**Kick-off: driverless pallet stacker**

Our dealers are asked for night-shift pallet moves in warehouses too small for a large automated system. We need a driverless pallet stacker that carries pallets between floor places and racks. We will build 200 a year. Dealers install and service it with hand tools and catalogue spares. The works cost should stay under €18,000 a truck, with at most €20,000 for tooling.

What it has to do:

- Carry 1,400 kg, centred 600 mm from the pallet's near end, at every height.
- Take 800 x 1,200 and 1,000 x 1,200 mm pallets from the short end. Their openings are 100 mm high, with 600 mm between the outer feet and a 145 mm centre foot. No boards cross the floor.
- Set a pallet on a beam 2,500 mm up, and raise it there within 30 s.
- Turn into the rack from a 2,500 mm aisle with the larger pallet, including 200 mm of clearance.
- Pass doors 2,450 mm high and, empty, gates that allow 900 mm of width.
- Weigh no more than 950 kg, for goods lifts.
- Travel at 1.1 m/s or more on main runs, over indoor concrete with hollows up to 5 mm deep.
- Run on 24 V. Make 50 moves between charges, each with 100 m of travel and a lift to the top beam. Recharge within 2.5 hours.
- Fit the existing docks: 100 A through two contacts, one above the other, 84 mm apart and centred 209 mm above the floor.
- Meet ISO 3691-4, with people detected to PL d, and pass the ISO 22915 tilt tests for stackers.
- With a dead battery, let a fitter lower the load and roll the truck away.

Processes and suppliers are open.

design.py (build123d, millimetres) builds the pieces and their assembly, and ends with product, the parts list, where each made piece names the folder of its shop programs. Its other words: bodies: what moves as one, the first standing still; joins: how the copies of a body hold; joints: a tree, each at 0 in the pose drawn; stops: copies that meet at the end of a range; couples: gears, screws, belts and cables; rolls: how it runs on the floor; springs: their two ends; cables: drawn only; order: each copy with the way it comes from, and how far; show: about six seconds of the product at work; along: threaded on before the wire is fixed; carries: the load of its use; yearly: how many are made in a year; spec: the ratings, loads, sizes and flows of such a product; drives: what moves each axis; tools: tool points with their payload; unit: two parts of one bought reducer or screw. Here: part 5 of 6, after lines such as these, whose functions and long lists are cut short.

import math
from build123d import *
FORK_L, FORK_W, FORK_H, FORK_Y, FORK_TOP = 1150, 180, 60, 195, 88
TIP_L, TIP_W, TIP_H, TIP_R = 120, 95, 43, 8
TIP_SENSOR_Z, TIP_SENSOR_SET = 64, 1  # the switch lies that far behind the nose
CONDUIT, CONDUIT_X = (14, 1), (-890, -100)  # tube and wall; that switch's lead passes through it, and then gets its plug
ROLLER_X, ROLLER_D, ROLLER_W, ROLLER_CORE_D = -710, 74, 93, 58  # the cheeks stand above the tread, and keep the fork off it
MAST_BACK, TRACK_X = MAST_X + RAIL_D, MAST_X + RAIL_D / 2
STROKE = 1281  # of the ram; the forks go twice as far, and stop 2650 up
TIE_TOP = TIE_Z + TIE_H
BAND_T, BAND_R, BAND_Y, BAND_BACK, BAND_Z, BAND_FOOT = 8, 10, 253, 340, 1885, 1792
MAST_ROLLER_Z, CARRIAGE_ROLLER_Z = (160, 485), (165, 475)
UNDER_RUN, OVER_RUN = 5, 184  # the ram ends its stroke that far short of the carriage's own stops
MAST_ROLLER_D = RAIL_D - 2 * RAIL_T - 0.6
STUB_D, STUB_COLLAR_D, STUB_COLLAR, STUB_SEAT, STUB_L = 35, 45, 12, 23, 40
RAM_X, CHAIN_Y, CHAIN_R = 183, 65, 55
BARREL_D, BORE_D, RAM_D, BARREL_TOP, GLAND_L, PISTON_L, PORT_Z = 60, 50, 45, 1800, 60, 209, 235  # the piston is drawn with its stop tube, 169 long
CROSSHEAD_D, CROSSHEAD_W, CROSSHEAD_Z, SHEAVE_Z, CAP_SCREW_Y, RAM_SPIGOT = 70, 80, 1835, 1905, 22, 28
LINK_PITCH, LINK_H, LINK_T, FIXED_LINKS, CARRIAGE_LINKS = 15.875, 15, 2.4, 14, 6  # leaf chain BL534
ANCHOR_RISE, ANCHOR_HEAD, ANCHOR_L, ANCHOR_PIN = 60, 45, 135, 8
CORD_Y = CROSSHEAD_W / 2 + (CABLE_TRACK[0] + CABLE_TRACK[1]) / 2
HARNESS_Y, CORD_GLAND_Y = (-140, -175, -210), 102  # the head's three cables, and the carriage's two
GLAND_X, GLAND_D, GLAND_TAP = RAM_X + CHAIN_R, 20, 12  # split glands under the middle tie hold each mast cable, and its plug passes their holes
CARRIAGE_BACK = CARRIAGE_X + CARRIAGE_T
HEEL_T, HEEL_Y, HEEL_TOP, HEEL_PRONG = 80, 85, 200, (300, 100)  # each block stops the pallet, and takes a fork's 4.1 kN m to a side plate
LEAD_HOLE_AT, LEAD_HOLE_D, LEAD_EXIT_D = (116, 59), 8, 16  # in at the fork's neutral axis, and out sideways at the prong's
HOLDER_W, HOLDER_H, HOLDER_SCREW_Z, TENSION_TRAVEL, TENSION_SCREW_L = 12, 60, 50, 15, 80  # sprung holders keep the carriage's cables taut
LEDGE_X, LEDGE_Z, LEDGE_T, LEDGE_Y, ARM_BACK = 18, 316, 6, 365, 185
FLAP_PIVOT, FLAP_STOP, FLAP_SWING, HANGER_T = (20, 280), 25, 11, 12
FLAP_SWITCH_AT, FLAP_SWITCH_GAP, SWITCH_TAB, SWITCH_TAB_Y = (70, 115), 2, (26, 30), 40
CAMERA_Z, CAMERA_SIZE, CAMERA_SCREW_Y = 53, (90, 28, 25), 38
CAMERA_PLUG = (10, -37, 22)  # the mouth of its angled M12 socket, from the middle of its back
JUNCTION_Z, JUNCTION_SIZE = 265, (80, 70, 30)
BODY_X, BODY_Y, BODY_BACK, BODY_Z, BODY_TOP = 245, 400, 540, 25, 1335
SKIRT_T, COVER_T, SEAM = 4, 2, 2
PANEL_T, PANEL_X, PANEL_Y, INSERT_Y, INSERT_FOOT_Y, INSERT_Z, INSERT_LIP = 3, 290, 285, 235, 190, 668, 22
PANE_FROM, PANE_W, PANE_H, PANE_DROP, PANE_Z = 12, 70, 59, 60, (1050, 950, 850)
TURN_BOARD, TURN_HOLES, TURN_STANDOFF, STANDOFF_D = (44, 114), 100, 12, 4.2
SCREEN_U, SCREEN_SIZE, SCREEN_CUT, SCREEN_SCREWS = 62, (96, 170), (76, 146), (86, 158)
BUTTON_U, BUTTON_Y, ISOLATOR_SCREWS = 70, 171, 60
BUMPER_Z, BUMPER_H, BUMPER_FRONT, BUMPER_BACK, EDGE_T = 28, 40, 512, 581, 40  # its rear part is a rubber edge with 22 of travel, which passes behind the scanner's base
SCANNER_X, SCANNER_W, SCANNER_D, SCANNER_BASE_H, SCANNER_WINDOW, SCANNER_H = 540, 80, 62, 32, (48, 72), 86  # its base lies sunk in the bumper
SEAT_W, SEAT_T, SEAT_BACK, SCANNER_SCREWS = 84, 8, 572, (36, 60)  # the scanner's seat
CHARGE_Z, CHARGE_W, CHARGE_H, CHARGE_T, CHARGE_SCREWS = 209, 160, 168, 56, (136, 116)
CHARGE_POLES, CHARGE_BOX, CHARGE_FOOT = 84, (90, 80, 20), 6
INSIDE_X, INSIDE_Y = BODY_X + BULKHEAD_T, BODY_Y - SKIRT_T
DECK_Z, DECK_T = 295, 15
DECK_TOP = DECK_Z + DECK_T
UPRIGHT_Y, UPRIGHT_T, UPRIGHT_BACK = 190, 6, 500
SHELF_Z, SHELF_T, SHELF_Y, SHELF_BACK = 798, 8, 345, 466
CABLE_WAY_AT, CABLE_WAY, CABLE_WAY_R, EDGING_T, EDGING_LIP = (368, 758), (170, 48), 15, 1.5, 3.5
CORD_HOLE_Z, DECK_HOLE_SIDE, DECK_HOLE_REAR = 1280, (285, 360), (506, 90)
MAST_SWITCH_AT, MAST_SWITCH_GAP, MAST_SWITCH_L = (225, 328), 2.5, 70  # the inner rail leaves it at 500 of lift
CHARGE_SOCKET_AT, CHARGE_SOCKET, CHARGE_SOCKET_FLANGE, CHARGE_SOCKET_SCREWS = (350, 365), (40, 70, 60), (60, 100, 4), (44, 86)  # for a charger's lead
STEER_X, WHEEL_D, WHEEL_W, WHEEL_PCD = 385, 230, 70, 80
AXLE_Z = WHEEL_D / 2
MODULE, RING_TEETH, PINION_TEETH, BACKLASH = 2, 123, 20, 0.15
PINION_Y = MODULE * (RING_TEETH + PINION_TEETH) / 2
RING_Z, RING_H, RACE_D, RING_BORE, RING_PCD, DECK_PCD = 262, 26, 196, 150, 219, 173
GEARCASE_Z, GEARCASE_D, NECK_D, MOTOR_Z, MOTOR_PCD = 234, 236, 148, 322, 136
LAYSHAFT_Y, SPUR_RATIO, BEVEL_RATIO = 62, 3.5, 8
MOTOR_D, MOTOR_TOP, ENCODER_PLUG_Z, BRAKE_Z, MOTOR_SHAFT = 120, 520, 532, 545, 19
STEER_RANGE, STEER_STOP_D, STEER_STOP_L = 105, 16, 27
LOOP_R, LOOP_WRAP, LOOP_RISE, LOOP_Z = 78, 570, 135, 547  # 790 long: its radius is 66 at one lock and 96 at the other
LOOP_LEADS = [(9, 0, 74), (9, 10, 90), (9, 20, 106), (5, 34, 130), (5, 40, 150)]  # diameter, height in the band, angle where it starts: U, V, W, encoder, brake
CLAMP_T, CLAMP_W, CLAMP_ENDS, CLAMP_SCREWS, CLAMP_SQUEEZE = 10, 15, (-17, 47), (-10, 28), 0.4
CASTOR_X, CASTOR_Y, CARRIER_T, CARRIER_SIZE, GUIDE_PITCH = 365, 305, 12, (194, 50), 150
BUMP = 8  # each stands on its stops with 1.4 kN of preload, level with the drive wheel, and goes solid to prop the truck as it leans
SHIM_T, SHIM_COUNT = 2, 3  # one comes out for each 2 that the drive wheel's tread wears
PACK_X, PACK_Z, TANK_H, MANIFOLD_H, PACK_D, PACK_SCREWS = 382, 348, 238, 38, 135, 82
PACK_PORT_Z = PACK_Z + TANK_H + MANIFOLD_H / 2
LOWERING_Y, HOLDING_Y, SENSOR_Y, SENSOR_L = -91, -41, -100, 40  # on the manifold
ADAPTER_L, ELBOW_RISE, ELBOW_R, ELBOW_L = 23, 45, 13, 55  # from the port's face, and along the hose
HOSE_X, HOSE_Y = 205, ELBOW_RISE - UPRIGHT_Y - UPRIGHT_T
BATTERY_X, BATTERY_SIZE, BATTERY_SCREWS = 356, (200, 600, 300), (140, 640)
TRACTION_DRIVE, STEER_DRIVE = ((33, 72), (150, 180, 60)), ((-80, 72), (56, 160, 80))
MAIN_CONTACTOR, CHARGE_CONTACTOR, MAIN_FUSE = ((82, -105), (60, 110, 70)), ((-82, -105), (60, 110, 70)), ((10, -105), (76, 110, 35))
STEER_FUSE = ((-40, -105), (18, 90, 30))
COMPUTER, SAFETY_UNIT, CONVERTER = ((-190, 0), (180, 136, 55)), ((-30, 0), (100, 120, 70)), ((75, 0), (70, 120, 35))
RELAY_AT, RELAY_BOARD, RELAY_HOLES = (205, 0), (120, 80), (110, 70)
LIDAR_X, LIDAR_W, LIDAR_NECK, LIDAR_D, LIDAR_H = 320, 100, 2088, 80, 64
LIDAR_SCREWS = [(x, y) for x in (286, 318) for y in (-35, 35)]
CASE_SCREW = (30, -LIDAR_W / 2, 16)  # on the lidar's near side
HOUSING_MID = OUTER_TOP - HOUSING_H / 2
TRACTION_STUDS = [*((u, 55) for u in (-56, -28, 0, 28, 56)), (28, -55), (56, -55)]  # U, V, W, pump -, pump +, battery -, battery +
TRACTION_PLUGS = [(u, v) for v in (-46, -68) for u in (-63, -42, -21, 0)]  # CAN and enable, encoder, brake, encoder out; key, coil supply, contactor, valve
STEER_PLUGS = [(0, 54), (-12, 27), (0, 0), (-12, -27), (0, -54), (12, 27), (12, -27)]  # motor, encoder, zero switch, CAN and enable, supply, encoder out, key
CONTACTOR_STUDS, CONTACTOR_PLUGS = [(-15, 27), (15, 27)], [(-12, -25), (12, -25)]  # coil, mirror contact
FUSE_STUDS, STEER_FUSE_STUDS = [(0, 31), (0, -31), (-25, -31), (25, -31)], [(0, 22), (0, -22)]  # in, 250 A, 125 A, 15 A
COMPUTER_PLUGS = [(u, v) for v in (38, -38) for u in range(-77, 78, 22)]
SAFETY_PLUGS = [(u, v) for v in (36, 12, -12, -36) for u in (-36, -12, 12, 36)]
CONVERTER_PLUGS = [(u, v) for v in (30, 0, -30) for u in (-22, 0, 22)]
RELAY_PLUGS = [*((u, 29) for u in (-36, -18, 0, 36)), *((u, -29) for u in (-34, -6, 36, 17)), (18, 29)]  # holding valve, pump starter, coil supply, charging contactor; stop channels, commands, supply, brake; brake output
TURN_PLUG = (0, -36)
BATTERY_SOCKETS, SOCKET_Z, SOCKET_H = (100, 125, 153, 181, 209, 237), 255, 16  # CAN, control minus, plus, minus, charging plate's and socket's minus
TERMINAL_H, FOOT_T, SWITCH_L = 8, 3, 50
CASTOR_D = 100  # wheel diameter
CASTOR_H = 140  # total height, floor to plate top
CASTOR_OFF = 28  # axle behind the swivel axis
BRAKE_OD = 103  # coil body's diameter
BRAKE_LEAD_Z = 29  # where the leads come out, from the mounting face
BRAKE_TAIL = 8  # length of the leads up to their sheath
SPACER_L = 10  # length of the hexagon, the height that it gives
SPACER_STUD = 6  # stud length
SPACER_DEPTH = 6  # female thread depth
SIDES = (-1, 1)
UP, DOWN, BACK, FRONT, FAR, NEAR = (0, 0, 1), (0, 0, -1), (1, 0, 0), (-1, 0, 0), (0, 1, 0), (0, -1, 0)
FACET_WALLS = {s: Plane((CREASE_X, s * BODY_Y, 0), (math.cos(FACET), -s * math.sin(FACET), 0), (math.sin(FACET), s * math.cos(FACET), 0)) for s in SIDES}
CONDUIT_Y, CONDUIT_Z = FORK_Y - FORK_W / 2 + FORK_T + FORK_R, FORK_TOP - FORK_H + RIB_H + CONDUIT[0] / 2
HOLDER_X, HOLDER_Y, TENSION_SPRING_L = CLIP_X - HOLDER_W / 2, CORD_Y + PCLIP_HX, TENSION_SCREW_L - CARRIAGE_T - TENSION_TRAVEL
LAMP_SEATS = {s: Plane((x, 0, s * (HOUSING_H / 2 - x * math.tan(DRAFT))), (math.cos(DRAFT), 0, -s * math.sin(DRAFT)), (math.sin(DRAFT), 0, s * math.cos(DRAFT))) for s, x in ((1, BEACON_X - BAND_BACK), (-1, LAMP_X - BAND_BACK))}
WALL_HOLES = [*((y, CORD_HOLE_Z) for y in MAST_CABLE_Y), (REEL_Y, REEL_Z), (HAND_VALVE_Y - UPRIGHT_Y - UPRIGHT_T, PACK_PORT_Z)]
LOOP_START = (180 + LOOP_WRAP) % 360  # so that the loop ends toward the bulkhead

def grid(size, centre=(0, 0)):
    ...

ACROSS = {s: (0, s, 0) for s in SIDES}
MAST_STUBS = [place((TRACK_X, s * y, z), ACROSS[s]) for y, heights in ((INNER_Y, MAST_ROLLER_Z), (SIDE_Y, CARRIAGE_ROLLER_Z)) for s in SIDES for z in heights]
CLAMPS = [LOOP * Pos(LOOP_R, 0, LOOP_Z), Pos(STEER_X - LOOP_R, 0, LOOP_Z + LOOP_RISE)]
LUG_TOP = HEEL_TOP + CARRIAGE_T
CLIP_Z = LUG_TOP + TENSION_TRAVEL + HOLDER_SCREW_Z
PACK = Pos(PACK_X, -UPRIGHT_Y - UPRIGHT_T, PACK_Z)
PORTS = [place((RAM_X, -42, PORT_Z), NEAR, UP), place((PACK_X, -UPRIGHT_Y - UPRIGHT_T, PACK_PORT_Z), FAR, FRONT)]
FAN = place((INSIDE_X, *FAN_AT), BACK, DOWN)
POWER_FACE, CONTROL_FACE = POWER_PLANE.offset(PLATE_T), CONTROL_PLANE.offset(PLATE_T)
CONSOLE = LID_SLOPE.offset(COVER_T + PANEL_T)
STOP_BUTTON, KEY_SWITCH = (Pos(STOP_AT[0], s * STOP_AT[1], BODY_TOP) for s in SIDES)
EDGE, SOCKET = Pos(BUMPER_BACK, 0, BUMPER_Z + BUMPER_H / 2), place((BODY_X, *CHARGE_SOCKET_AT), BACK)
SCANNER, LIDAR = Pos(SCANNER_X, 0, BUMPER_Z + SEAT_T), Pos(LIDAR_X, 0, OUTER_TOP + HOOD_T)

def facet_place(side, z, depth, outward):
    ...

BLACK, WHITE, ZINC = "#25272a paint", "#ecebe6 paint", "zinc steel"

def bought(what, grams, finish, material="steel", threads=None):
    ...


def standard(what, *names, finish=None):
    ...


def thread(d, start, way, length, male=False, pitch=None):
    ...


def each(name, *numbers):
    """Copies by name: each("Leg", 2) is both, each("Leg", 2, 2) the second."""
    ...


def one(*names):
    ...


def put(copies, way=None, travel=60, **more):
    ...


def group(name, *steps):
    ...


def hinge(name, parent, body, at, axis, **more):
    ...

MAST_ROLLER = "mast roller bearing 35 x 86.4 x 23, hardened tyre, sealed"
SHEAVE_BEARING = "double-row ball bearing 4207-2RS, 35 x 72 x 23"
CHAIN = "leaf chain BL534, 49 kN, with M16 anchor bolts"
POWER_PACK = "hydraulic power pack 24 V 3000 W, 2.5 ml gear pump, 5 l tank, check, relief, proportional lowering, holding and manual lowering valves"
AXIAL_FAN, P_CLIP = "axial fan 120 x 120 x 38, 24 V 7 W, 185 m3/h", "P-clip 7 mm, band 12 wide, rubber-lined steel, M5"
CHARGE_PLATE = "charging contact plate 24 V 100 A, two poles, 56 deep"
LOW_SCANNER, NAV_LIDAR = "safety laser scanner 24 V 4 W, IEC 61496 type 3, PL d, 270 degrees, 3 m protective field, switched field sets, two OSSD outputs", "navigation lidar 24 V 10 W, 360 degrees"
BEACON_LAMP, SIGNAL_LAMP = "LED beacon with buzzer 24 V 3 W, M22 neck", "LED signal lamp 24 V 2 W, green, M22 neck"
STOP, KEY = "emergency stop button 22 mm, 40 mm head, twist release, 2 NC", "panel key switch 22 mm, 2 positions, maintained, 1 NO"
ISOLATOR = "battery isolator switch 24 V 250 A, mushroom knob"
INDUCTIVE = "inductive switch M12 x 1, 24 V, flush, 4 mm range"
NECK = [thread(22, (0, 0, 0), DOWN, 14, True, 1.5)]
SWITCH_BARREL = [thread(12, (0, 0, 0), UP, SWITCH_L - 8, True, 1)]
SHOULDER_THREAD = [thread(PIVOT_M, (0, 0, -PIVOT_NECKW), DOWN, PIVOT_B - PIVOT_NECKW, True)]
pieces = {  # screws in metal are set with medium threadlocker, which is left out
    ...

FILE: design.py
    "Mast roller": bought(MAST_ROLLER, 660, "steel"),
    "Sheave bearing inner": bought(SHEAVE_BEARING, 150, "steel"),
    "Sheave bearing outer": bought(SHEAVE_BEARING, 260, "steel"),
    "Shaft circlip": {**bought("shaft circlip DIN 471 35 x 1.5, groove 33 x 1.6", 4.066, "blackened spring steel", "spring steel"), "flexible": True},
    "Bore circlip": {**bought("bore circlip DIN 472 72 x 2.5, groove 75 x 2.65", 20.066, "blackened spring steel", "spring steel"), "flexible": True},
    "Chain anchor": bought(CHAIN, 280, ZINC, threads=[thread(16, (0, 0, -ANCHOR_HEAD), DOWN, ANCHOR_L - ANCHOR_HEAD, True)]),
    "Chain fixed end": bought(CHAIN, 400, "blackened steel"),
    "Chain carriage end": bought(CHAIN, 175, "blackened steel"),
    "Flap screw": bought("shoulder screw 8 x 10, M6, ISO 7379, 12.9", 11.1, "blackened steel", "alloy steel 12.9", SHOULDER_THREAD),
    "Fork tip switch": bought("photoelectric switch M12 x 1, 24 V, with test input", 25, "nickel", "brass", SWITCH_BARREL),
    "Flap switch": bought(INDUCTIVE, 25, "nickel", "brass", SWITCH_BARREL),
    "Steering zero switch": bought(INDUCTIVE, 25, "nickel", "brass", SWITCH_BARREL),
    "Mast switch": bought("two-channel inductive safety switch M12 x 1, 24 V, flush, 4 mm range", 35, "nickel", "brass", [thread(12, (0, 0, 0), UP, MAST_SWITCH_L - 8, True, 1)]),
    "Pallet camera": bought("depth camera 24 V 4 W, Ethernet and supply on one angled M12 hybrid socket", 120, "black plastic", "aluminium"),
    "Junction box": bought("sensor junction box 24 V, six M8 sockets", 130, "grey plastic", "PA6"),
    "Height encoder": bought("two-channel draw-wire encoder 4 m, 24 V, CANopen Safety", 550, "#34363a paint", "aluminium"),
    "Wire end": bought("draw-wire end fitting M5", 4, ZINC, threads=[thread(5, (0, 0, 0), DOWN, LEDGE_T, True)]),
    "Pack manifold": bought(POWER_PACK, 2600, "aluminium", "aluminium", [*(thread(10, (s * PACK_SCREWS / 2, 0, PACK_PORT_Z - PACK_Z), NEAR, 20) for s in SIDES), thread(16.7, (0, 0, PACK_PORT_Z - PACK_Z), NEAR, 14, pitch=1.337),
                                                                        thread(13.2, (-65, SENSOR_Y, PACK_PORT_Z - PACK_Z), BACK, 14, pitch=1.337)]),
    "Pack tank": bought(POWER_PACK, 5200, "white plastic", "HDPE"),
    "Pack motor": bought(POWER_PACK, 9000, "black paint"),
    **{name: bought(POWER_PACK, 350, "black plastic") for name in ("Lowering valve", "Holding valve")},
    "Manual lowering valve": bought(POWER_PACK, 220, "red paint", "aluminium"),
    "Pressure sensor": bought("pressure sensor 250 bar, G 1/4, 24 V, two channels", 60, "steel", threads=[thread(13.2, (0, 0, 0), DOWN, 12, True, 1.337)]),
    "Port adapter": bought("hydraulic adapter G 3/8 to G 1/4, 400 bar", 60, ZINC, threads=[thread(16.7, (0, 0, 0), DOWN, 12, True, 1.337), thread(13.2, (0, 0, ADAPTER_L), DOWN, 11, True, 1.337)]),
    "Hose end": bought("hydraulic hose end DN6, 90 degree elbow, swivel nut G 1/4, 400 bar", 100, ZINC, threads=[thread(13.2, (0, 0, ADAPTER_L), DOWN, 9, pitch=1.337)]),
    "Fan frame": bought(AXIAL_FAN, 179.8, "black plastic", "PBT-GF30"),
    "Fan rotor": bought(AXIAL_FAN, 124, "dark grey plastic", "PBT-GF30"),
    "Fan leads": bought(AXIAL_FAN, 0.18, "red plastic", "copper wire in pvc"),
    "Battery": bought("lithium iron phosphate battery 24 V 180 Ah with protection board, fuses and thermistors", 58000, "#30507a paint"),
    "Traction controller": bought("traction and pump motor controller 24 V 250 A with key input, precharge, and contactor, valve and brake outputs, CAN", 1700, "black plastic", "aluminium"),
    "Steering drive": bought("servo drive 24 V 60 A peak with key input and precharge, CAN", 650, "dark grey paint", "aluminium"),
    "Contactor": bought("DC contactor 24 V 250 A with mirror contact", 640, "black plastic", "PBT-GF30"),
    "Main fuse": bought("three-way fuse block with 250 A, 125 A and 15 A fuses, 48 V", 290, "black plastic", "PBT-GF30"),
    "Steering fuse": bought("fuse holder with 40 A strip fuse, 48 V", 50, "black plastic", "PBT-GF30"),
    "Computer": bought("vehicle controller 24 V 25 W, fanless, with Wi-Fi, Ethernet and CAN", 1500, "aluminium", "aluminium"),
    "Safety controller": bought("two-channel safety controller 24 V 5 W with speed and position monitor", 420, "yellow plastic", "PC"),
    "Converter": bought("DC converter 24 V to 24 V 240 W, common minus, fused outputs", 380, "aluminium", "aluminium"),
    "Board spacer": bought("male-female hexagon standoff M3 x 10 + 6, 5.5 across flats, brass", 2.23, "brass", "brass", [thread(3, (0, 0, -0.75), DOWN, SPACER_STUD - 0.75, True), thread(3, (0, 0, SPACER_L), DOWN, SPACER_DEPTH)]),
    "Charging plate": bought(CHARGE_PLATE, 1840, "#35b56a plastic", "PA6"),
    **{f"Charging {pole} strip": bought(CHARGE_PLATE, 147, "copper", "copper") for pole in ("plus", "minus")},
    "Charging socket": bought("panel charging socket 24 V 120 A, two finger-safe poles and a pilot contact, sprung lid", 260, "black plastic", "PA6"),
    "Scanner base": bought(LOW_SCANNER, 480, "black plastic", "aluminium", [thread(5, (*at, 0), UP, 10) for at in grid(SCANNER_SCREWS)]),
    "Scanner window": bought(LOW_SCANNER, 90, "#3a1210 plastic", "PC"),
    "Scanner cap": bought(LOW_SCANNER, 40, "#d8d4cf plastic", "PC"),
    "Safety edge": bought("contact safety edge 588 x 40 x 40, ISO 13856-2, 24 V, clip foot, 22 of travel, closed ends", 405, "black rubber", "rubber EPDM"),
    "Edge rail": bought("aluminium C-rail 32 x 12 for a clip foot, 588 long", 182, "black paint", "aluminium"),
    "Strap terminal": bought("bare ring terminal 6 mm2, M5", 2.2, "tin", "copper, tinned"),
    "Lidar base": bought(NAV_LIDAR, 600, "#3a383d paint", "aluminium", [thread(5, CASE_SCREW, FAR, 12), *(thread(5, (x - LIDAR_X, y, 0), UP, 10) for x, y in LIDAR_SCREWS)]),
    "Lidar window": bought(NAV_LIDAR, 170, "#d5232b plastic", "PC"),
    "Lidar cap": bought(NAV_LIDAR, 50, "black plastic", "PC"),
    "Beacon base": bought(BEACON_LAMP, 60, "light grey plastic", "PC", NECK),
    "Beacon lens": bought(BEACON_LAMP, 90, "#c9cbd0 plastic", "PC"),
    "Beacon cap": bought(BEACON_LAMP, 20, "#77777a plastic", "PC"),
    "Lamp base": bought(SIGNAL_LAMP, 50, "#139a45 plastic", "PC", NECK),
    "Lamp lens": bought(SIGNAL_LAMP, 50, "#5ff0a0 plastic", "PC"),
    **{name: bought("panel nut M22 x 1.5", 3, "grey plastic", "PA6", [thread(22, (0, 0, 0), UP, 5, pitch=1.5)]) for name in ("Lamp nut", "Reset button nut")},
    "Stop button body": bought(STOP, 14, "light grey plastic", "pa6", [thread(22, (0, 0, -0.5), DOWN, 12.5, True, 1.5)]),
    "Stop button head": bought(STOP, 14, "red plastic", "pa6"),
    "Stop button nut": bought(STOP, 4, "grey plastic", "pa6", [thread(22, (0, 0, -2), DOWN, 6, pitch=1.5)]),
    "Stop button contacts": bought(STOP, 28, "grey plastic", "pa6"),
    "Key switch head": bought(KEY, 12, "black plastic", "pa6", [thread(22, (0, 0, -2), DOWN, 14, True, 1.5)]),
    "Key switch lock": bought(KEY, 24, "chrome", "zinc alloy"),
    "Key switch nut": bought(KEY, 2.5, "grey plastic", "pa6", [thread(22, (0, 0, -2), DOWN, 4.87, pitch=1.5)]),
    "Key switch contacts": bought(KEY, 20, "grey plastic", "pa6"),
    "Aerial": bought("dual-band Wi-Fi aerial 160 mm, M12 x 1 neck", 40, "black plastic", "ABS", [thread(12, (0, 0, 0), DOWN, 16, True, 1)]),
    "Touch screen": bought("touch screen 6 inch, 24 V 5 W, Ethernet, brass inserts", 380, "#39423c plastic", "ABS", [thread(3, (*at, 0), UP, 6.5) for at in grid(SCREEN_SCREWS)]),
    "Isolator body": bought(ISOLATOR, 480, "black plastic", "PBT-GF30", [*(thread(5, (0, s * ISOLATOR_SCREWS / 2, -COVER_T - PANEL_T), DOWN, 10) for s in SIDES), thread(8, (0, 0, 10), UP, 12, True)]),
    "Isolator knob": bought(ISOLATOR, 35, "#a51d1d plastic", "PA6", [thread(8, (0, 0, 10), UP, 15)]),
    "Reset button": bought("push button 22 mm, momentary, 24 V 3 A", 25, "black plastic", "PA6", NECK),
    **standard("ISO4762 M3x6", "Relay board screw", "Lamp board screw"),
    **standard("ISO4762 M3x10", "Screen screw"),
    **standard("ISO4762 M4x10", "Junction screw", "Power unit screw", "Control unit screw", "Charging plate screw", "Charging socket screw", "Fan screw"),
    **standard("ISO4762 M4x25", "Loop clamp screw"),
    **standard("ISO4762 M4x35", "Camera screw"),
    **standard("ISO4762 M5x16", "Lidar screw"),
    **standard("ISO4762 M5x55", "Encoder screw", finish=ZINC),
    **standard("ISO4762 M5x65", "Brake screw"),
    **standard("ISO4762 M6x12", "Spring seat screw"),
    **standard("ISO4762 M6x14", "Power panel screw", "Control panel screw", "Front cover screw", "Lid screw"),
    **standard("ISO4762 M6x16", "Pinion screw"),
    **standard("ISO4762 M6x20", "Motor screw", "Steering screw"),
    **standard("ISO4762 M8x12", "Battery screw"),
    **standard("ISO4762 M8x20", "Guide screw"),
    **standard("ISO4762 M8x25", "Ram screw"),
    **standard("ISO4762 M8x30", "Ring screw", "Deck screw"),
    **standard("ISO4762 M8x40", "Keeper screw", finish="blackened steel"),
    **standard("ISO4762 M10x20", "Rebound screw", "Post screw", "Pack screw"),
    **standard("ISO4762 M12x30", "Foot tie screw"),
    **standard("ISO4762 M12x45", "Cap screw", finish="blackened steel"),
    **standard("ISO10642 M5x16", "Scanner screw"),
    **standard("ISO10642 M8x45", "Cam screw"),
    **standard("ISO10642 M8x60", "Cylinder screw"),
    **standard("ISO7380 M5x10", "Housing screw", "Strap screw", "Clip screw"),
    **standard("ISO7380 M5x10", "Lidar case screw", finish=ZINC),
    **standard("ISO7380 M5x12", "Isolator screw", "Edge screw"),
    **standard("ISO7380 M6x10", "Insert screw", finish="blackened steel"),
    **standard("ISO7380 M6x10", "Rear cover screw", finish=WHITE),
    **standard("ISO7380 M8x14", "Bracket screw", finish=ZINC),
    **standard("ISO4017 M10x25", "Castor bolt"),
    **{name: bought("dowel pin ISO 8734 8 m6 x 24, hardened", 9.4, "steel") for name in ("Cover peg", "Race dowel")},
    **standard("ISO4032 M12", "Wheel nut"),
    **standard("ISO4032 M16", "Anchor nut", finish=ZINC),
    **standard("ISO4035 M16", "Anchor lock nut", finish=ZINC),
    **standard("ISO4035 M12x1", "Switch nut", "Aerial nut"),
    **standard("CLINCH M6", "Cover nut", "Insert nut", "Spring seat nut"),
    "Lamp standoff": bought("blind clinch standoff BSO-M3-12, head pressed flush", 1.11, WHITE, ZINC, [thread(3, (0, 0, TURN_STANDOFF), DOWN, 5)]),
}

PAIR = tuple(enumerate(SIDES, 1))  # copy number and side
TWO = lambda name, k: each(name, 2 * k - 1, 2 * k)
SHIMS = {k: each("Castor shim", SHIM_COUNT * (k - 1) + 1, SHIM_COUNT * k) for k, _ in PAIR}
bodies = {
    "chassis": one("Base beam"),
    "drive unit": [*one("Gearbox housing", "Slewing gear", "Traction stator", "Traction encoder", "Brake body", "Brake armature", "Brake leads", "Brake release", "Brake spacer", "Loop bracket", "Steering cam"),
                   *each("Ring screw", 5), *each("Cam screw", 3), *each("Motor screw", 4), *each("Brake screw", 3), *each("Loop clamp", 2), *each("Loop clamp screw", 2)],
    "drive wheel": [*one("Gearbox output", "Drive wheel centre", "Drive wheel tread"), *each("Wheel nut", 5)],
    "layshaft": one("Gearbox layshaft"),
    "traction rotor": one("Traction rotor", "Gearbox input", "Brake disc"),
    "steering pinion": one("Steering shaft", "Steering pinion", "Pinion washer", "Pinion screw"),
    "inner mast": [*one("Near inner rail", "Far inner rail", "Mast cap", "Foot tie", "Crosshead", "Sheave axle", "Cylinder ram", "Ram screw"), *each("Foot tie screw", 2), *each("Cap screw", 2), *each("Sheave bearing inner", 2),
                   "Spherical seat-2", "Spherical washer-2", *each("Chain keeper", 2), *each("Keeper screw", 4), *each("Pad shim", 4),
                   *(c for name in ("Roller stub", "Shaft circlip", "Thrust pad", "Mast roller race") for c in each(name, 4)), *each("Shaft circlip", 9, 10)],
    "carriage": [*one("Carriage plate", "Near heel block", "Far heel block", "Carriage ledge", "Flap spring", "Spring seat screw", "Flap switch", "Pallet camera", "Junction box", "Wire end", "Switch tab"), *each("Fork rib", 4), *each("Flap screw", 4), *each("Switch nut", 3), *each("Junction screw", 4),
                 *(c for name in ("Carriage side", "Anchor lug", "Fork channel", "Fork conduit", "Fork tip", "Fork nose", "Flap hanger", "Fork tip switch", "Camera screw", "Chain carriage end", "Tensioner spring") for c in each(name, 2)),
                 *(c for name in ("Roller stub", "Shaft circlip", "Pad shim", "Thrust pad", "Mast roller race") for c in each(name, 5, 8)), *(c for name in ("Chain anchor", "Anchor nut", "Anchor lock nut") for c in each(name, 3, 4))],
    "flap": one("Load flap", "Spring seat nut"),
    "key": one("Key switch lock"),
    "fan": one("Fan rotor"),
    **{f"tensioner {k}": [f"{name}-{k}" for name in ("Cable holder", "Tensioner screw", "Tensioner sleeve", "P-clip band", "P-clip liner", "Clip screw")] for k, _ in PAIR},
    **{f"mast roller {k}": [f"Mast roller-{k}"] for k in range(1, 9)},
    **{f"sheave {k}": [f"Sheave-{k}", f"Sheave bearing outer-{k}", f"Bore circlip-{k}"] for k, _ in PAIR},
    **{f"load roller {k}": [f"Load roller tread-{k}", f"Load roller core-{k}", *TWO("Roller bearing outer", k)] for k, _ in PAIR},
    **{f"castor carrier {k}": [f"Castor carrier-{k}", f"Castor plate-{k}", *each("Castor bolt", 4 * k - 3, 4 * k), *SHIMS[k], *(c for name in ("Castor post", "Post washer", "Post screw", "Rebound washer", "Rebound screw") for c in TWO(name, k))] for k, _ in PAIR},
    **{f"castor fork {k}": [f"Castor fork-{k}"] for k, _ in PAIR},
    **{f"castor wheel {k}": [f"Castor wheel-{k}"] for k, _ in PAIR},
}

INNER_RAILS, HEELS, INNER_RIBS = one("Near inner rail", "Far inner rail"), one("Near heel block", "Far heel block"), each("Fork rib", 2, 3)
welds = [  # MAG, long seams stitched, the cover TIG and ground; legs and fork heels are bevelled, welded right through and ground at the toes, but drawn square
    *(("Base beam-1", c) for c in (*each("Leg", 2), *each("Outer rail", 2), *each("Mast gusset", 2), "Bulkhead-1")),
    *((f"Leg-{k}", c) for k, _ in PAIR for c in TWO("Roller cheek", k)),
    *((f"Outer rail-{k}", c) for k, _ in PAIR for c in (f"Mast gusset-{k}", f"Mast stay-{k}", f"Lifting eye-{k}", "Middle tie-1", "Head band-1")),
    *(("Bulkhead-1", c) for c in (*each("Mast gusset", 2), *each("Mast stay", 2), *one("Deck", "Pack upright", "Panel upright", "Battery shelf", "Skirt", "Loop stay"))),
    *(("Deck-1", c) for c in (*one("Pack upright", "Panel upright", "Skirt", "Steering stop", "Pinion guard"), *each("Cover tab", 2))),
    *(("Battery shelf-1", c) for c in one("Pack upright", "Panel upright")),
    ("Head band-1", "Head shelf-1"), *((c, other) for c in each("Bumper bar", 2) for other in one("Skirt", "Scanner seat")),
    *((c, other) for c in one("Near head cover", "Far head cover") for other in one("Head band", "Head shelf")),
    *(("Cover-1", c) for c in (*each("Cover ear", 2), *each("Cover foot", 2))), *(("Cover lid-1", c) for c in each("Lid rib", 2)),
    # each roller stub is driven home and welded twice: an a5 fillet round its flange, and its bevel filled and ground flush with the pads' track
    *((rail_copy, c) for (k, _), rail_copy in zip(PAIR, INNER_RAILS) for c in ("Mast cap-1", *TWO("Roller stub", k))),
    *((f"Carriage side-{k}", c) for k, _ in PAIR for c in ("Carriage plate-1", f"Anchor lug-{k}", *TWO("Roller stub", k + 2))),
    *(("Carriage plate-1", c) for c in (*each("Anchor lug", 2), *HEELS, *one("Carriage ledge", "Switch tab"))),
    *((heel, c) for (k, _), heel in zip(PAIR, HEELS) for c in (f"Carriage side-{k}", f"Fork channel-{k}", *TWO("Fork rib", k))), *zip(INNER_RIBS, each("Fork conduit", 2)),
    *((f"Fork channel-{k}", c) for k, _ in PAIR for c in (*TWO("Fork rib", k), f"Fork tip-{k}", f"Fork nose-{k}")),
    *(pair for k, _ in PAIR for pair in ((f"Fork tip-{k}", f"Fork nose-{k}"), ("Carriage ledge-1", f"Flap hanger-{k}"))),
]
presses = [
    *(("Deck-1", c) for c in (*each("Castor bush", 4), *each("Race dowel", 2))), *zip(each("Roller stub", 8), each("Thrust pad", 8)),
    *((f"Load roller core-{k}", c) for k, _ in PAIR for c in TWO("Roller bearing outer", k)), *zip(each("Sheave", 2), each("Sheave bearing outer", 2)),
    ("Crosshead-1", "Sheave axle-1"), *zip(each("Roller pin", 2), each("Spring pin", 2)), *(("Bulkhead-1", c) for c in each("Cover peg", 2)),
    *(("Cover lid-1", c) for c in each("Cover nut", 4)), *(("Cover-1", c) for c in (*each("Lamp standoff", 4), *each("Insert nut", 4))),
    ("Load flap-1", "Spring seat nut-1"),  # the nuts and standoffs are clinched: the sheet flows into an undercut, drawn as a plain shank
]
tapes = [pair for k, _ in PAIR for pair in (("Cover-1", f"Pane backing-{k}"), *((f"Pane backing-{k}", c) for c in (*TWO("Dark pane", k), f"Opal pane-{k}")))]  # acrylic adhesive tape
snaps = [one("Key switch contacts", "Key switch head"), one("Safety edge", "Edge rail")]

STEER_RATIO = RING_TEETH / PINION_TEETH
joints = [
    hinge("steer", "chassis", "drive unit", (STEER_X, 0, RING_Z + RING_H / 2), UP, range=[-STEER_RANGE, STEER_RANGE]),
    hinge("steering pinion", "chassis", "steering pinion", (STEER_X, PINION_Y, DECK_TOP), UP),
    hinge("traction", "drive unit", "drive wheel", (STEER_X, 0, AXLE_Z), NEAR),
    hinge("layshaft", "drive unit", "layshaft", (STEER_X, LAYSHAFT_Y, GEARCASE_Z), UP),
    hinge("traction rotor", "drive unit", "traction rotor", (STEER_X, 0, MOTOR_Z), UP),
    {"name": "lift", "type": "slide", "on": "chassis", "moves": "inner mast", "at": [RAM_X, 0, BARREL_TOP], "axis": list(UP), "range": [0, STROKE]},
    {"name": "carriage", "type": "slide", "on": "inner mast", "moves": "carriage", "at": [TRACK_X, 0, sum(CARRIAGE_ROLLER_Z) / 2], "axis": list(UP), "range": [-UNDER_RUN, STROKE + OVER_RUN]},
    *({"name": f"tensioner {k}", "type": "slide", "on": "carriage", "moves": f"tensioner {k}", "at": [HOLDER_X, s * HOLDER_Y, LUG_TOP], "axis": list(UP), "range": [-TENSION_TRAVEL, TENSION_TRAVEL], "holds_by": "load"} for k, s in PAIR),
    hinge("flap", "carriage", "flap", (FLAP_PIVOT[0], 0, FLAP_PIVOT[1]), NEAR, range=[0, FLAP_SWING]),
    hinge("key", "chassis", "key", KEY_SWITCH.position, UP, range=[-90, 0]),
    hinge("fan", "chassis", "fan", FAN.position, BACK),
    *(hinge(f"mast roller {k}", "inner mast" if k < 5 else "carriage", f"mast roller {k}", (at * Pos(0, 0, STUB_COLLAR + STUB_SEAT / 2)).position, FAR) for k, at in enumerate(MAST_STUBS, 1)),
    *(hinge(f"sheave {k}", "inner mast", f"sheave {k}", (RAM_X, s * CHAIN_Y, SHEAVE_Z), FAR) for k, s in PAIR),
    *(hinge(f"load roller {k}", "chassis", f"load roller {k}", (ROLLER_X, s * FORK_Y, ROLLER_D / 2), NEAR) for k, s in PAIR),
    *({"name": f"castor travel {k}", "type": "slide", "on": "chassis", "moves": f"castor carrier {k}", "at": [CASTOR_X, s * CASTOR_Y, DECK_Z], "axis": list(UP), "range": [0, BUMP], "holds_by": "load"} for k, s in PAIR),
    *(hinge(f"castor swivel {k}", f"castor carrier {k}", f"castor fork {k}", (CASTOR_X, s * CASTOR_Y, CASTOR_H), UP) for k, s in PAIR),
    *(hinge(f"castor wheel {k}", f"castor fork {k}", f"castor wheel {k}", (CASTOR_X - CASTOR_OFF, s * CASTOR_Y, CASTOR_D / 2), NEAR) for k, s in PAIR),
]


def raised(stroke):
    """The ram at this stroke: the sheaves roll under the chains, lower rollers on the rear flanges, upper ones on the front."""
    rolled = math.degrees(2 * stroke / MAST_ROLLER_D)
    return {"lift": stroke, **{f"sheave {k}": math.degrees(stroke / CHAIN_R) for k, _ in PAIR}, **{f"mast roller {k}": rolled if k % 2 else -rolled for k in range(1, 9)}}


def fit_rollers(first):
    """Two rollers on each side, with their circlips, shims and thrust pads."""
    return [step for k, s in PAIR for n in (first + 2 * k - 2, first + 2 * k - 1)
            for step in (put([f"Mast roller race-{n}", f"Mast roller-{n}"], ACROSS[s]), put(f"Shaft circlip-{n}", ACROSS[s], 20), put(f"Pad shim-{n}", ACROSS[s], 20), put(f"Thrust pad-{n}", ACROSS[s], 20))]


def fit_clamp(k, *onward):
    """The halves of a clamp, with the loop's leads between them."""
    path = [list(Plane(CLAMPS[k - 1]).x_dir * 30), *onward]
    return [put(copies, path=path) for copies in (*TWO("Loop clamp", k), TWO("Loop clamp screw", k))]


INWARD = {s: tuple(-FACET_WALLS[s].z_dir) for s in SIDES}
OUT_OF, INTO = tuple(CONSOLE.z_dir), tuple(-CONSOLE.z_dir)
order = [
    # chassis and fixed mast are welded, then coated
    put("Base beam-1"), put(each("Leg", 2), FRONT), put(each("Roller cheek", 4), UP, 80), put(each("Outer rail", 2), UP), put(each("Lifting eye", 2), UP),
    *(put(f"Mast gusset-{k}", ACROSS[s]) for k, s in PAIR), put(each("Mast stay", 2), BACK), put("Middle tie-1", BACK), put("Head band-1", BACK), put("Head shelf-1", UP), put(one("Near head cover", "Far head cover"), UP),
    put("Bulkhead-1", BACK), put("Loop stay-1", BACK), group("deck", put("Deck-1"), put("Steering stop-1", UP, 30), put("Pinion guard-1", DOWN)), put("@deck", BACK), put(one("Pack upright", "Panel upright"), BACK, 300), put("Battery shelf-1", BACK, 300), put(each("Cover tab", 2), UP),
    put("Skirt-1", BACK, 320), put(each("Bumper bar", 2), DOWN), put("Scanner seat-1", DOWN), put(each("Bulkhead grommet", len(WALL_HOLES)), BACK, 300), put(each("Deck grommet", 3), DOWN, 300),
    put("Band grommet-1", BACK, 30), *(put(f"Edge trim-{k}", ACROSS[-s], 30) for k, s in PAIR), put(each("Cable gland", 5), DOWN, 20), put(each("Cover peg", 2), BACK, 30),
    # load rollers and castors
    *(step for k, s in PAIR for step in (
        group(f"load roller {k}", put([f"Load roller core-{k}", f"Load roller tread-{k}"]), put([f"Roller bearing inner-{2 * k - 1}", f"Roller bearing outer-{2 * k - 1}"], NEAR, 30),
              put(f"Roller spacer-{k}", FAR, 100), put([f"Roller bearing inner-{2 * k}", f"Roller bearing outer-{2 * k}"], FAR, 30)),
        put(f"@load roller {k}", FRONT, 100), put(TWO("Roller washer", k), FRONT, 80), put(f"Roller pin-{k}", ACROSS[s], 140))),
    put(each("Spring pin", 2), UP), put(each("Castor bush", 4), DOWN, 30),
    *(step for k, _ in PAIR for step in (
        group(f"castor {k}", put(f"Castor carrier-{k}"), put(TWO("Castor post", k), UP), put(TWO("Post washer", k), DOWN, 20), put(TWO("Post screw", k), DOWN, 40),
              *(put(shim, DOWN) for shim in reversed(SHIMS[k])), put([f"Castor {part}-{k}" for part in ("plate", "fork", "wheel")], DOWN),
              *(put(each("Castor bolt", 4 * k - 3, 4 * k)[n - 1::2], path=[[0, 0, -26], [0, 40 * s, 0]]) for n, s in PAIR), put(TWO("Castor spring", k), UP, 160)),
        put(f"@castor {k}", DOWN, 320))),
    put(each("Rebound washer", 4), UP, 20), put(each("Rebound screw", 4), UP, 30),
    # electrics that are screwed from the drive bay
    put(one("Fan frame", "Fan rotor", "Fan leads"), BACK, 300), *(put(TWO("Fan screw", k), path=[[12, 0, 0], [0, 0, -20 * s], [300, 0, 0]]) for k, s in PAIR),
    put("Mast switch-1", BACK), put("Switch nut-5", BACK, 40),
    group("power pack", put(one("Pack manifold", "Pack tank", "Pack motor", "Lowering valve", "Holding valve", "Manual lowering valve")), put("Pressure sensor-1", FRONT, 20)),
    put("@power pack", BACK, 300), put(each("Pack screw", 2), FAR, 30), put("Port adapter-2", FAR, 30),
    put("Hose end-2", FAR, 30), put("Hose grommet-1", BACK, 30),  # the made-up hose goes through the bare hole, and the slit grommet round it
    group("power panel", put("Power panel-1"), put([*one("Traction controller", "Steering drive", "Main fuse", "Steering fuse"), *each("Contactor", 2)], FAR), put(each("Power unit screw", 16), FAR, 20)),
    put("@power panel", BACK, 300), put(each("Power panel screw", 4), NEAR, 30),
    # drive and steering
    group("drive", put(one("Gearbox housing", "Gearbox output", "Gearbox layshaft", "Gearbox input")), put(one("Slewing gear", "Slewing race"), UP, 80), put(each("Ring screw", 5), UP, 40),
          put("Steering cam-1", UP, 40), put(each("Cam screw", 3), UP, 50),
          put(one("Drive wheel centre", "Drive wheel tread"), NEAR, 160), put(each("Wheel nut", 5), NEAR, 40)),
    put(each("Race dowel", 2), DOWN, 30), put("@drive", DOWN, 340), put(each("Deck screw", 8), path=[[0, 0, 50], [260, 0, 0]]),
    group("traction motor", put(one("Traction stator", "Traction rotor", "Traction encoder")), put(one("Brake body", "Brake armature", "Brake disc", "Brake leads", "Brake release"), UP),
          put(one("Loop bracket", "Brake spacer"), UP, 80), put(each("Brake screw", 3), UP, 80), *fit_clamp(1)),
    put("@traction motor", path=[[0, 0, 45], [260, 0, 0]]), *(put(TWO("Motor screw", k), path=[[0, 0, 22], [0, -30 * s, 0], [260, 0, 0]]) for k, s in PAIR),
    group("steering motor", put(one("Steering motor", "Steering shaft")), put("Steering pinion-1", DOWN, 40), put("Pinion washer-1", DOWN, 20), put("Pinion screw-1", DOWN, 25)),
    put("@steering motor", path=[[0, 0, 80], [220, 0, 0]]), put(each("Steering screw", 4), path=[[0, 0, 240], [260, 0, 0]]), put("Steering zero switch-1", UP, 40), put("Switch nut-4", UP, 40),
    *fit_clamp(2, [0, -40, 0], [260, 0, 0]),
    # head
    put("Lidar hood-1", UP), put(one("Lidar base", "Lidar window", "Lidar cap"), BACK, 140), put(each("Lidar screw", 4), DOWN, 25), put("Lidar case screw-1", NEAR, 20),
    group("lamps", put("Lamp housing-1"), *(step for k, (lamp, seat) in enumerate(zip((one("Beacon base", "Beacon lens", "Beacon cap"), one("Lamp base", "Lamp lens")), LAMP_SEATS.values()), 1)
                                          for step in (put(lamp, seat.z_dir, 20), put(f"Lamp nut-{k}", path=[list(seat.z_dir * -12), [-100, 0, 0]])))),
    put("@lamps", BACK), put(each("Housing screw", 2), BACK, 130),
    # cylinder, carriage and inner mast
    put(one("Spherical seat", "Spherical washer"), UP, 30), put(one("Cylinder barrel", "Cylinder ram"), path=[[0, 0, 35], [-150, 0, 0]]), put("Cylinder guide-1", UP, 300), put(each("Guide screw", 2), UP, 30),
    put("Cylinder screw-1", DOWN, 70), put(["Spherical seat-2", "Spherical washer-2"], UP), put("Port adapter-1", NEAR, 30), put("Hose end-1", NEAR, 30),

    group("inner mast",
          put("Mast cap-1"), put(INNER_RAILS, FRONT, 130), *(put(TWO("Roller stub", k), ACROSS[s], 30) for k, s in PAIR), *fit_rollers(1),
          group("crosshead", put("Crosshead-1"), put("Sheave axle-1", NEAR, 130),
                *(step for k, s in PAIR for step in (
                    group(f"sheave {k}", put(f"Sheave-{k}"), put([f"Sheave bearing inner-{k}", f"Sheave bearing outer-{k}"], ACROSS[-s], 40), put(f"Bore circlip-{k}", ACROSS[-s], 20)),
                    put(f"@sheave {k}", ACROSS[s]), put(f"Shaft circlip-{k + 8}", ACROSS[s], 25)))),
          put("@crosshead", BACK, 150), put(each("Cap screw", 2), UP),
          group("carriage",
                put("Carriage plate-1"), put(HEELS, DOWN, 140), put(each("Carriage side", 2), BACK), put(each("Anchor lug", 2), BACK, 140), *(put(TWO("Roller stub", k + 2), ACROSS[s], 30) for k, s in PAIR),
                *(step for k, s in PAIR for step in (
                    group(f"fork {k}", put(f"Fork channel-{k}"), put(TWO("Fork rib", k), DOWN), put(f"Fork conduit-{k}", path=[[0, 30 * s, 0], [0, 0, -70]]), put(f"Fork tip-{k}", FRONT), put(f"Fork nose-{k}", DOWN)), put(f"@fork {k}", FRONT))),
                put("Carriage ledge-1", FRONT, 200), put(each("Flap hanger", 2), FRONT), put("Switch tab-1", BACK, 30), *fit_rollers(5),
                put(each("Fork tip switch", 2), FRONT), put(each("Switch nut", 2), path=[[50, 0, 0], [0, 0, -60]]), put("Flap switch-1", NEAR, 30), put("Switch nut-3", NEAR, 40),
                put("Pallet camera-1", DOWN), put(each("Camera screw", 2), DOWN, 40), put("Junction box-1", BACK), put(each("Junction screw", 4), BACK, 20), put("Wire end-1", DOWN, 20),
                put("Spring seat screw-1", FRONT, 20), put("Flap spring-1", FRONT, 20), group("flap", put("Load flap-1"), put("Spring seat nut-1", BACK, 15)), put("@flap", FRONT, 100),
                *(put(each("Flap screw", 4)[k - 1::2], ACROSS[s], 30) for k, s in PAIR),
                *(step for k, _ in PAIR for step in (
                    group(f"tensioner {k}", put(f"Tensioner screw-{k}"), put(f"Tensioner sleeve-{k}", UP, 100), put(f"Tensioner spring-{k}", UP, 100)), put(f"@tensioner {k}", DOWN), put(f"Cable holder-{k}", UP, 20),
                    put([f"P-clip band-{k}", f"P-clip liner-{k}"], BACK, 30), put(f"Clip screw-{k}", BACK, 20))),
                put(each("Anchor lock nut", 3, 4), UP), put(each("Chain anchor", 3, 4), UP, 80), put(each("Anchor nut", 3, 4), DOWN, 70)),
          put("@carriage", DOWN, 500), put("Foot tie-1", DOWN), put(each("Foot tie screw", 2), BACK, 40)),
    put("@inner mast", UP, 2000), put("Ram screw-1", BACK, 30),
    put(each("Anchor lock nut", 2), UP), put(each("Chain anchor", 2), path=[[0, 0, 95], [100, 0, 0]]), put(each("Anchor nut", 2), DOWN, 40),
    put([*each("Chain fixed end", 2), *each("Chain carriage end", 2)], in_place="threaded"),  # each chain is laid over its sheave and pinned to both anchors
    put(each("Chain keeper", 2), FRONT, 150), put(each("Keeper screw", 4), UP),
    # sensors, battery and controls
    put("Encoder bracket-1", NEAR), put(each("Bracket screw", 4), NEAR, 25), put("Height encoder-1", NEAR), put(each("Encoder screw", 2), NEAR, 65),
    put(one("Scanner base", "Scanner window", "Scanner cap"), BACK), put(each("Scanner screw", 4), DOWN, 20), put("Edge rail-1", BACK), put(each("Edge screw", 4), BACK, 30), put("Safety edge-1", BACK),
    put("Strap terminal-1", UP, 20), put("Strap screw-1", UP, 20),
    put(one("Charging plate", "Charging plus strip", "Charging minus strip"), BACK), put(each("Charging plate screw", 4), BACK), put("Charging socket-1", FRONT, 70), put(each("Charging socket screw", 4), FRONT, 20),
    put("Battery-1", BACK, 250), put(each("Battery screw", 4), UP, 25),
    group("control panel", put("Control panel-1"), put(one("Computer", "Safety controller", "Converter"), BACK), put(each("Control unit screw", 12), BACK, 20),
          put(each("Board spacer", 4), BACK, 15), put("Relay board-1", BACK, 20), put(each("Relay board screw", 4), BACK, 15)),
    put("@control panel", BACK, 300), put(each("Control panel screw", 4), BACK, 25),
    # the console is fixed and wired while the body is open
    group("console",
          put("Cover lid-1"), put(each("Lid rib", 2), DOWN), put(each("Cover nut", 4), BACK, 15), put("Top panel-1", UP), put("Aerial-1", UP, 30), put("Aerial nut-1", DOWN, 20),
          put(one("Stop button body", "Stop button head"), UP, 30), put("Stop button nut-1", DOWN, 20), put("Stop button contacts-1", DOWN, 20),
          put(one("Key switch head", "Key switch lock"), UP, 30), put("Key switch nut-1", DOWN, 20), put("Key switch contacts-1", DOWN, 20),
          put("Touch screen-1", OUT_OF, 50), put(each("Screen screw", 4), INTO, 15), put("Reset button-1", OUT_OF, 40), put("Reset button nut-1", INTO, 35),
          put("Isolator body-1", INTO, 30), put(each("Isolator screw", 2), OUT_OF, 20), put("Isolator knob-1", OUT_OF, 20)),
    put("@console", BACK, 300), put(each("Lid screw", 4), FRONT, 25),
    # cover
    group("cover",
          put("Cover-1"), put(each("Cover ear", 2), FRONT, 30), put(each("Cover foot", 2), FRONT, 30), put(each("Insert nut", 4), FRONT, 15), *(put(TWO("Lamp standoff", k), FACET_WALLS[s].z_dir, 20) for k, s in PAIR),
          *(step for k, s in PAIR for step in (put(f"Pane backing-{k}", INWARD[s], 30), put([*TWO("Dark pane", k), f"Opal pane-{k}"], FACET_WALLS[s].z_dir, 20),
                                               put(f"Turn lamp board-{k}", INWARD[s], 20), put(TWO("Lamp board screw", k), INWARD[s], 15)))),
    put("@cover", BACK, 350), put(each("Front cover screw", 2), FRONT, 25), put(each("Rear cover screw", 2), BACK, 20),
    put("Rear insert-1", BACK), put(each("Insert sleeve", 4), BACK, 20), put(each("Insert screw", 4), BACK, 20),
]

# Inside the body they are bundled with ties; ties, plugs and crimped lugs are left out
SHEATH, RED, ORANGE, GREY, GREEN = "black rubber", "red rubber", "orange rubber", "grey rubber", "green rubber"
BEND, HOSE_BEND = 3.1, 50  # a bend's radius in diameters, and the hose's in mm


def cable(d, finish, *way):
    """A run through corners (x, y, z), each rounded to BEND or to a radius that follows; a body's name holds for the corners after it."""
    body, corners = "chassis", []
    for item in way:
        if isinstance(item, str):
            body = item
        else:
            x, y, z, radius, *_ = *item, BEND * d
            corners.append((body, Vector(x, y, z), radius))
    ways = [(b[1] - a[1]).normalized() for a, b in zip(corners, corners[1:])]
    through = [[*corners[0][:2], ways[0]]]
    for (body, at, radius), before, after in zip(corners[1:], ways, ways[1:]):
        half = math.radians(before.get_angle(after)) / 2
        if half > 0.001:
            leg, middle = radius * math.tan(half), at + (after - before).normalized() * (radius / math.cos(half) - radius)
            through += [[body, at - before * leg, before], [body, middle, (before + after).normalized()], [body, at + after * leg, after]]
        else:
            through.append([body, at, after])
    through.append([*corners[-1][:2], ways[-1]])
    return {"d": d, "finish": finish, "through": [p for p, q in zip(through, through[1:]) if (p[1] - q[1]).length > 0.5] + through[-1:]}


def square(start, end, moves, *stops):
    """Corners from start to end, one for each word of moves. An axis goes to the next stop, or in its last move to the end."""
    corners, stops, moves = [tuple(start)], list(stops), moves.split()
    for k, move in enumerate(moves):
        later = "".join(moves[k + 1:])
        corners.append(tuple(was if axis not in move else stops.pop(0) if axis in later else last for axis, was, last in zip("xyz", corners[-1], end)))
    return corners


def terminals(face, unit, spots):
    (u, v), (_, _, depth) = unit
    return [face.from_local_coords((u + a, v + b, depth + TERMINAL_H)) for a, b in spots]


def over_sheave(y):
    return "inner mast", *((RAM_X - s * CHAIN_R, y, SHEAVE_Z + CHAIN_R, CHAIN_R) for s in SIDES), "carriage"


def at_wall(y):
    return INSIDE_X + 15, y, CORD_Z


def up_mast(y):
    """Out through the bulkhead and up through a gland in the middle tie."""
    return (GLAND_X, y, CORD_Z), (GLAND_X, y, TIE_TOP + 20)


def under_console(u, y, depth):
    """Where a lead leaves a control on the slope, and its first corner."""
    return [CONSOLE.from_local_coords((u, y, -depth - more)) for more in (0, 18)]


def round_steering(angle, z, r=LOOP_R):
    return Vector(STEER_X, 0, z) + Vector(r, 0, 0).rotate(Axis.Z, angle)


def drive_lead(k, finish, start, x, end, moves, *stops):
    """From the corners in start through both clamps and the loop between them, then through the cable way at x and on to its terminal."""
    d, z, _ = LOOP_LEADS[k]
    across = lambda clamp, *ys: [(clamp * Pos(0, y, z)).position for y in ys]
    climb = LOOP_RISE / math.radians(LOOP_WRAP)
    loop = [[body, round_steering(LOOP_START - turn, LOOP_Z + z + climb * math.radians(turn)), Vector(0, -LOOP_R, climb).rotate(Axis.Z, LOOP_START - turn).normalized()]
            for body, turns in (("drive unit", range(30, 270, 30)), ("chassis", range(390, LOOP_WRAP, 30))) for turn in turns]
    first = cable(d, finish, "drive unit", *start, *across(CLAMPS[0], 20, -CLAMP_W / 2))
    last = cable(d, finish, *across(CLAMPS[1], -CLAMP_W / 2, 25), *square((x, UPRIGHT_Y - 30, CABLE_WAY_Z), end, moves, *stops))
    return {**first, "through": first["through"] + loop + last["through"]}


def motor_lead(k):
    _, z, angle = LOOP_LEADS[k]
    return round_steering(angle, MOTOR_TOP - 5), round_steering(angle, LOOP_Z + z)


def brake_lead():
    (_, z, angle), low = LOOP_LEADS[4], BRAKE_Z + BRAKE_LEAD_Z
    return round_steering(angle, low, BRAKE_OD / 2 + BRAKE_TAIL), round_steering(angle, low, LOOP_R + 2), round_steering(angle - 25, LOOP_Z + z), round_steering(85, LOOP_Z + z)


def encoder_lead():
    _, z, angle = LOOP_LEADS[3]
    return round_steering(angle, ENCODER_PLUG_Z, BRAKE_OD / 2 + BRAKE_TAIL), round_steering(angle, ENCODER_PLUG_Z), round_steering(angle, LOOP_Z + z), round_steering(85, LOOP_Z + z)


def over_deck(y):
    return DECK_HOLE_REAR[0], y, DECK_TOP + 2


def charge_lead(side):
    x, y = BODY_BACK - CHARGE_BOX[2] + 7, DECK_HOLE_REAR[1] - 7 * side
    return (x, CHARGE_BOX[0] / 2, CHARGE_Z + 20 * side), (x, y, CHARGE_Z + 20 * side), (DECK_HOLE_REAR[0], y, DECK_Z - 10)


def scanner_lead():
    return square((SCANNER * Pos(10 - SCANNER_W / 2, 8 - SCANNER_W / 2, SCANNER_BASE_H)).position, (DECK_HOLE_REAR[0], 5 - DECK_HOLE_REAR[1], DECK_Z), "z xyz z", 100, 170)


def edge_lead():
    """Out of the safety edge's top, and over the bumper under the scanner's beam."""
    y, top = -5 - DECK_HOLE_REAR[1], BUMPER_Z + BUMPER_H
    return *square((BUMPER_BACK + EDGE_T / 2, y, top), (BODY_BACK - 10, y, top + 13), "z x"), (DECK_HOLE_REAR[0], y, 120)


def carriage_lead(k, side):
    """Over a sheave to its tensioner, and up again in a slack loop."""
    x, y = RAM_X - CHAIN_R, side * CORD_Y
    loop = square((x, y, LUG_TOP + 12), (JUNCTION_TRUNK[0], y, JUNCTION_TRUNK[2]), "x z")
    return *up_mast(side * CORD_GLAND_Y), "inner mast", (GLAND_X, y, CROSSHEAD_Z), *over_sheave(y), f"tensioner {k}", (x, y, CLIP_Z), "carriage", *loop


def camera_lead():
    """On from the slack loop, and down behind the junction box."""
    plug, x, z = Vector(CARRIAGE_BACK, 0, CAMERA_Z) + CAMERA_PLUG, CARRIAGE_BACK + JUNCTION_SIZE[2] + 10, JUNCTION_TRUNK[2] + 25
    return square((JUNCTION_TRUNK[0], -CORD_Y, z), plug, "xy z xz z", x, 160, 105)


def lamp_lead(y, lamp, side):
    """Up the mast, across under the head shelf and through the band to a lamp's neck."""
    neck, z, back = (lamp * Pos(0, -5, -14)).position, HOUSING_MID - 6.5 * side, BAND_BACK - 22 - 4 * side
    return *up_mast(y), *square((GLAND_X, y, z - 40), (back, neck.Y, z), "x y z"), (neck.X, neck.Y, z), neck


def links_length(links):
    return links * LINK_PITCH - ANCHOR_PIN + LINK_H / 2


def fork_lead(side, socket):
    """From the tip through the conduit and the heel block, and up behind the carriage plate."""
    tip = [(x - FORK_L, side * FORK_Y, TIP_SENSOR_Z) for x in (TIP_SENSOR_SET + SWITCH_L, TIP_L - 40)]
    conduit = [(x, side * CONDUIT_Y, CONDUIT_Z) for x in (CONDUIT_X[0] - 60, CONDUIT_X[1] + 20)]
    return "carriage", *tip, *conduit, *square((-12, side * LEAD_HOLE_AT[0], LEAD_HOLE_AT[1]), socket, "x y x z xy z", HEEL_T / 2, side * (HEEL_Y - 12), CARRIAGE_BACK + 12, 175)


def turn_lamp_lead(side):
    return [(facet_place(side, PANE_Z[1], TURN_STANDOFF + 1.6, 1) * Pos(*TURN_PLUG, -depth)).position for depth in (0, 18)]


TRACTION_AT = terminals(POWER_FACE, TRACTION_DRIVE, TRACTION_STUDS + TRACTION_PLUGS)
STEER_AT, FUSE_AT = terminals(POWER_FACE, STEER_DRIVE, STEER_PLUGS), terminals(POWER_FACE, MAIN_FUSE, FUSE_STUDS)
STEER_FUSE_AT = terminals(POWER_FACE, STEER_FUSE, STEER_FUSE_STUDS)
MAIN_AT, CHARGE_AT = (terminals(POWER_FACE, unit, CONTACTOR_STUDS + CONTACTOR_PLUGS) for unit in (MAIN_CONTACTOR, CHARGE_CONTACTOR))
COMPUTER_AT, SAFETY_AT = terminals(CONTROL_FACE, COMPUTER, COMPUTER_PLUGS), terminals(CONTROL_FACE, SAFETY_UNIT, SAFETY_PLUGS)
CONVERTER_AT = terminals(CONTROL_FACE, CONVERTER, CONVERTER_PLUGS)
BOARD_AT = [CONTROL_FACE.from_local_coords((RELAY_AT[0] + u, RELAY_AT[1] + v, SPACER_L + 1.6)) for u, v in RELAY_PLUGS]
BATTERY_AT = [Vector(BATTERY_X + BATTERY_SIZE[0] / 2 + SOCKET_H, y, SHELF_Z + SHELF_T + SOCKET_Z) for y in BATTERY_SOCKETS]
JUNCTION_AT = [Vector(CARRIAGE_BACK + x, y, JUNCTION_Z - JUNCTION_SIZE[1] / 2 + 12) for x, y in ((22, -14), (22, 14), (FLAP_SWITCH_AT[0] - CARRIAGE_BACK, -28))]
STARTER_AT = [(PACK * Pos(x, y - PACK_D / 2, TANK_H + MANIFOLD_H + z)).position for x, y, z in ((-70, 14, 90), (-90, -14, 90), (-77, -28, 70))]
VALVE_AT = [(PACK * Pos(92, y, TANK_H + MANIFOLD_H - 1)).position for y in (LOWERING_Y, HOLDING_Y)]
ISOLATOR_AT = [under_console(BUTTON_U, BUTTON_Y + s * 18, 85) for s in SIDES]
RESET_AT, SCREEN_AT, TURN_AT = under_console(BUTTON_U, -BUTTON_Y, 32), under_console(SCREEN_U, -40, 35), [turn_lamp_lead(s) for s in SIDES]
SOCKET_AT = [(SOCKET * Pos(0, v, CHARGE_SOCKET[2])).position for v in (-20, 20, 0)]  # plus, minus, pilot
CORD_Z, CABLE_WAY_Z, JUNCTION_TRUNK = CORD_HOLE_Z - 5.5, CABLE_WAY_AT[1] - CABLE_WAY[1] / 2 + 7, (CARRIAGE_BACK + 15, JUNCTION_SIZE[0] / 2, JUNCTION_Z + 12)

# Supply rails; all wiring is two-wire, with no return through the frame. The battery's only plus lead is W1, so the isolator cuts every rail: the valves shut and the brake falls in.
#   Battery, 24 V, 250 A: battery plus (fused in its case), W1, isolator, W2, 250 A fuse, W3, main contactor, W4, controller; back by W5; all 50 mm2.
#     The controller precharges both drives from their key inputs before it closes the contactor (W43), and travel is held to creep while the pump runs, so the sum stays under 250 A.
#   Steering, 24 V, 20 A and 50 A for 2 s: main contactor, 40 A fuse, W9 (6 mm2), steering drive.
#   Charging, 24 V, 100 A: charging plate, W8 (25 mm2), charging contactor, 125 A fuse, isolator. The strips are dead until the computer closes the contactor.
#     The charging socket reaches the same fuse by W50 (25 mm2) with no contactor, so a charger revives a battery that has cut out; its pilot (W51) bars travel.
#   Control, 24 V, 8 A: isolator, 15 A fuse, W15 (2.5 mm2), converter (switched on by the key, W16), W17 to computer, safety controller and relay board, W41 to the drives' key inputs, W42 to the fan.
#   Safe 24 V, 3.8 A: two force-guided stop relays in series feed the brake by W13, and by W21 the holding valve, the pump starter, the charging contactor and the controller's coil outputs (main contactor, lowering valve).
#     Their break contacts and the brake's release switch (W19) and the main contactor's mirror contact (W45) are read back before each start.
#   With no supply at all, the manual valve lowers the load and the hand release frees the brake.
# Loads and inputs
#   Traction motor, 75 A and 200 A peak: controller, W6 (3 x 16 mm2). Traction encoder: controller, W14.
#   Brake, 1 A: plus from the stop relays, W13 (4 x 0.5 mm2); minus on by W49 to the controller's low-side brake output. Either relay or the controller drops it.
#   Steering motor, 20 A and 50 A peak: steering drive, W10 (4 x 4 mm2). Its encoder: W11. Zero switch: W12.
#   Pump motor, 160 A: the controller's pump stage, W7 (25 mm2), through the starter. Proportional lowering valve, 0.8 A: the controller's current output, W44; the holding valve lies in series with it.
#   Both drives take CAN and their enable from the safety controller, W22 and W23.
#   Safety controller: stop button W25, reset button W26, safety scanner W27 (two OSSDs and the field selection), safety edge W28, height encoder W29, traction and steering encoders W46, mast switch W47, pressure sensor W48,
#   and over a sheave to the carriage's junction box, W33 for the fork tip switches (W36) and flap switch (W37).
#     It picks the scanner's field by speed: 1.6 m at 1.29 m/s, for 0.95 m of braking laden and 0.2 s of response. Docking is at 0.08 m/s, which stops within the edge's travel.
#     It allows 0.3 m/s forks first, steered over 30 degrees or above 500 of lift, and shuts the holding valve when the pressure shows slack chains.
#     On a stop the drive ramps down under its watch, and then the enables go and the brake falls in; button, edge, a missed ramp or a fault open the stop relays, which drop the brake at once.
#   Computer: safety controller W18, relay board W20, battery W24, lidar W30, beacon W31, signal lamp W32, camera W34 (one hybrid lead: two screened pairs and two supply cores), touch screen W38, aerial W39, turn lamps W40.
cables = [
    cable(13, SHEATH, *((*at, HOSE_BEND) for at in ((PACK_X - ELBOW_L, HOSE_Y, PACK_PORT_Z), (HOSE_X, HOSE_Y, PACK_PORT_Z), (HOSE_X, HOSE_Y, 500), *((PORTS[0] * Pos(ELBOW_L + more, 0, ELBOW_RISE)).position for more in (50, 0))))),  # H1 pressure hose, DN6 compact, 400 bar
    cable(13, RED, *square(BATTERY_AT[2], ISOLATOR_AT[0][1], "x z x z", 513, 1155), ISOLATOR_AT[0][0]),  # W1 battery plus
    cable(13, RED, ISOLATOR_AT[1][0], *square(ISOLATOR_AT[1][1], FUSE_AT[0], "xz y z y", 1115, 380)),  # W2 isolator to fuse block
    cable(13, RED, *square(FUSE_AT[1], MAIN_AT[0], "y xz y", 323)),  # W3 fuse to main contactor
    cable(13, RED, *square(MAIN_AT[1], TRACTION_AT[6], "y xz y", 323)),  # W4 main contactor to controller
    cable(13, SHEATH, *square(BATTERY_AT[3], TRACTION_AT[5], "x z xy xz y", 524, 690, 412, 313)),  # W5 battery minus
    *(drive_lead(k, ORANGE, motor_lead(k), TRACTION_AT[k].X, TRACTION_AT[k], "y z y", 302) for k in range(3)),  # W6 traction motor U, V and W
    cable(10, RED, *square(TRACTION_AT[4], STARTER_AT[1], "y xz y z", 306, 757)),  # W7 pump plus
    cable(10, SHEATH, *square(TRACTION_AT[3], STARTER_AT[0], "y xz y z", 304, 757)),  # W7 pump minus
    cable(10, RED, *charge_lead(-1), *square(over_deck(DECK_HOLE_REAR[1] + 7), CHARGE_AT[0], "z xy xz y", 406, 508, 314)),  # W8 charging plus
    cable(10, RED, *square(CHARGE_AT[1], FUSE_AT[2], "y xz y", 314)),  # W8 charging contactor to its fuse
    cable(10, SHEATH, *charge_lead(1), *square(over_deck(DECK_HOLE_REAR[1] - 7), BATTERY_AT[4], "z y z yz x", 417, 181, 1027)),  # W8 charging minus
    cable(6, RED, *square(MAIN_AT[1] + (0, -4, 0), STEER_FUSE_AT[1], "z x xz y", 481, 333)),  # W9 main contactor to steering fuse
    cable(6, RED, *square(STEER_FUSE_AT[0], STEER_AT[4] + (-4, 0, 0), "y xz y", 311)),  # W9 steering plus
    cable(6, SHEATH, *square(TRACTION_AT[5] + (0, -4, 0), STEER_AT[4] + (4, 0, 0), "z xy xz y", 538, 427, 316)),  # W9 steering minus
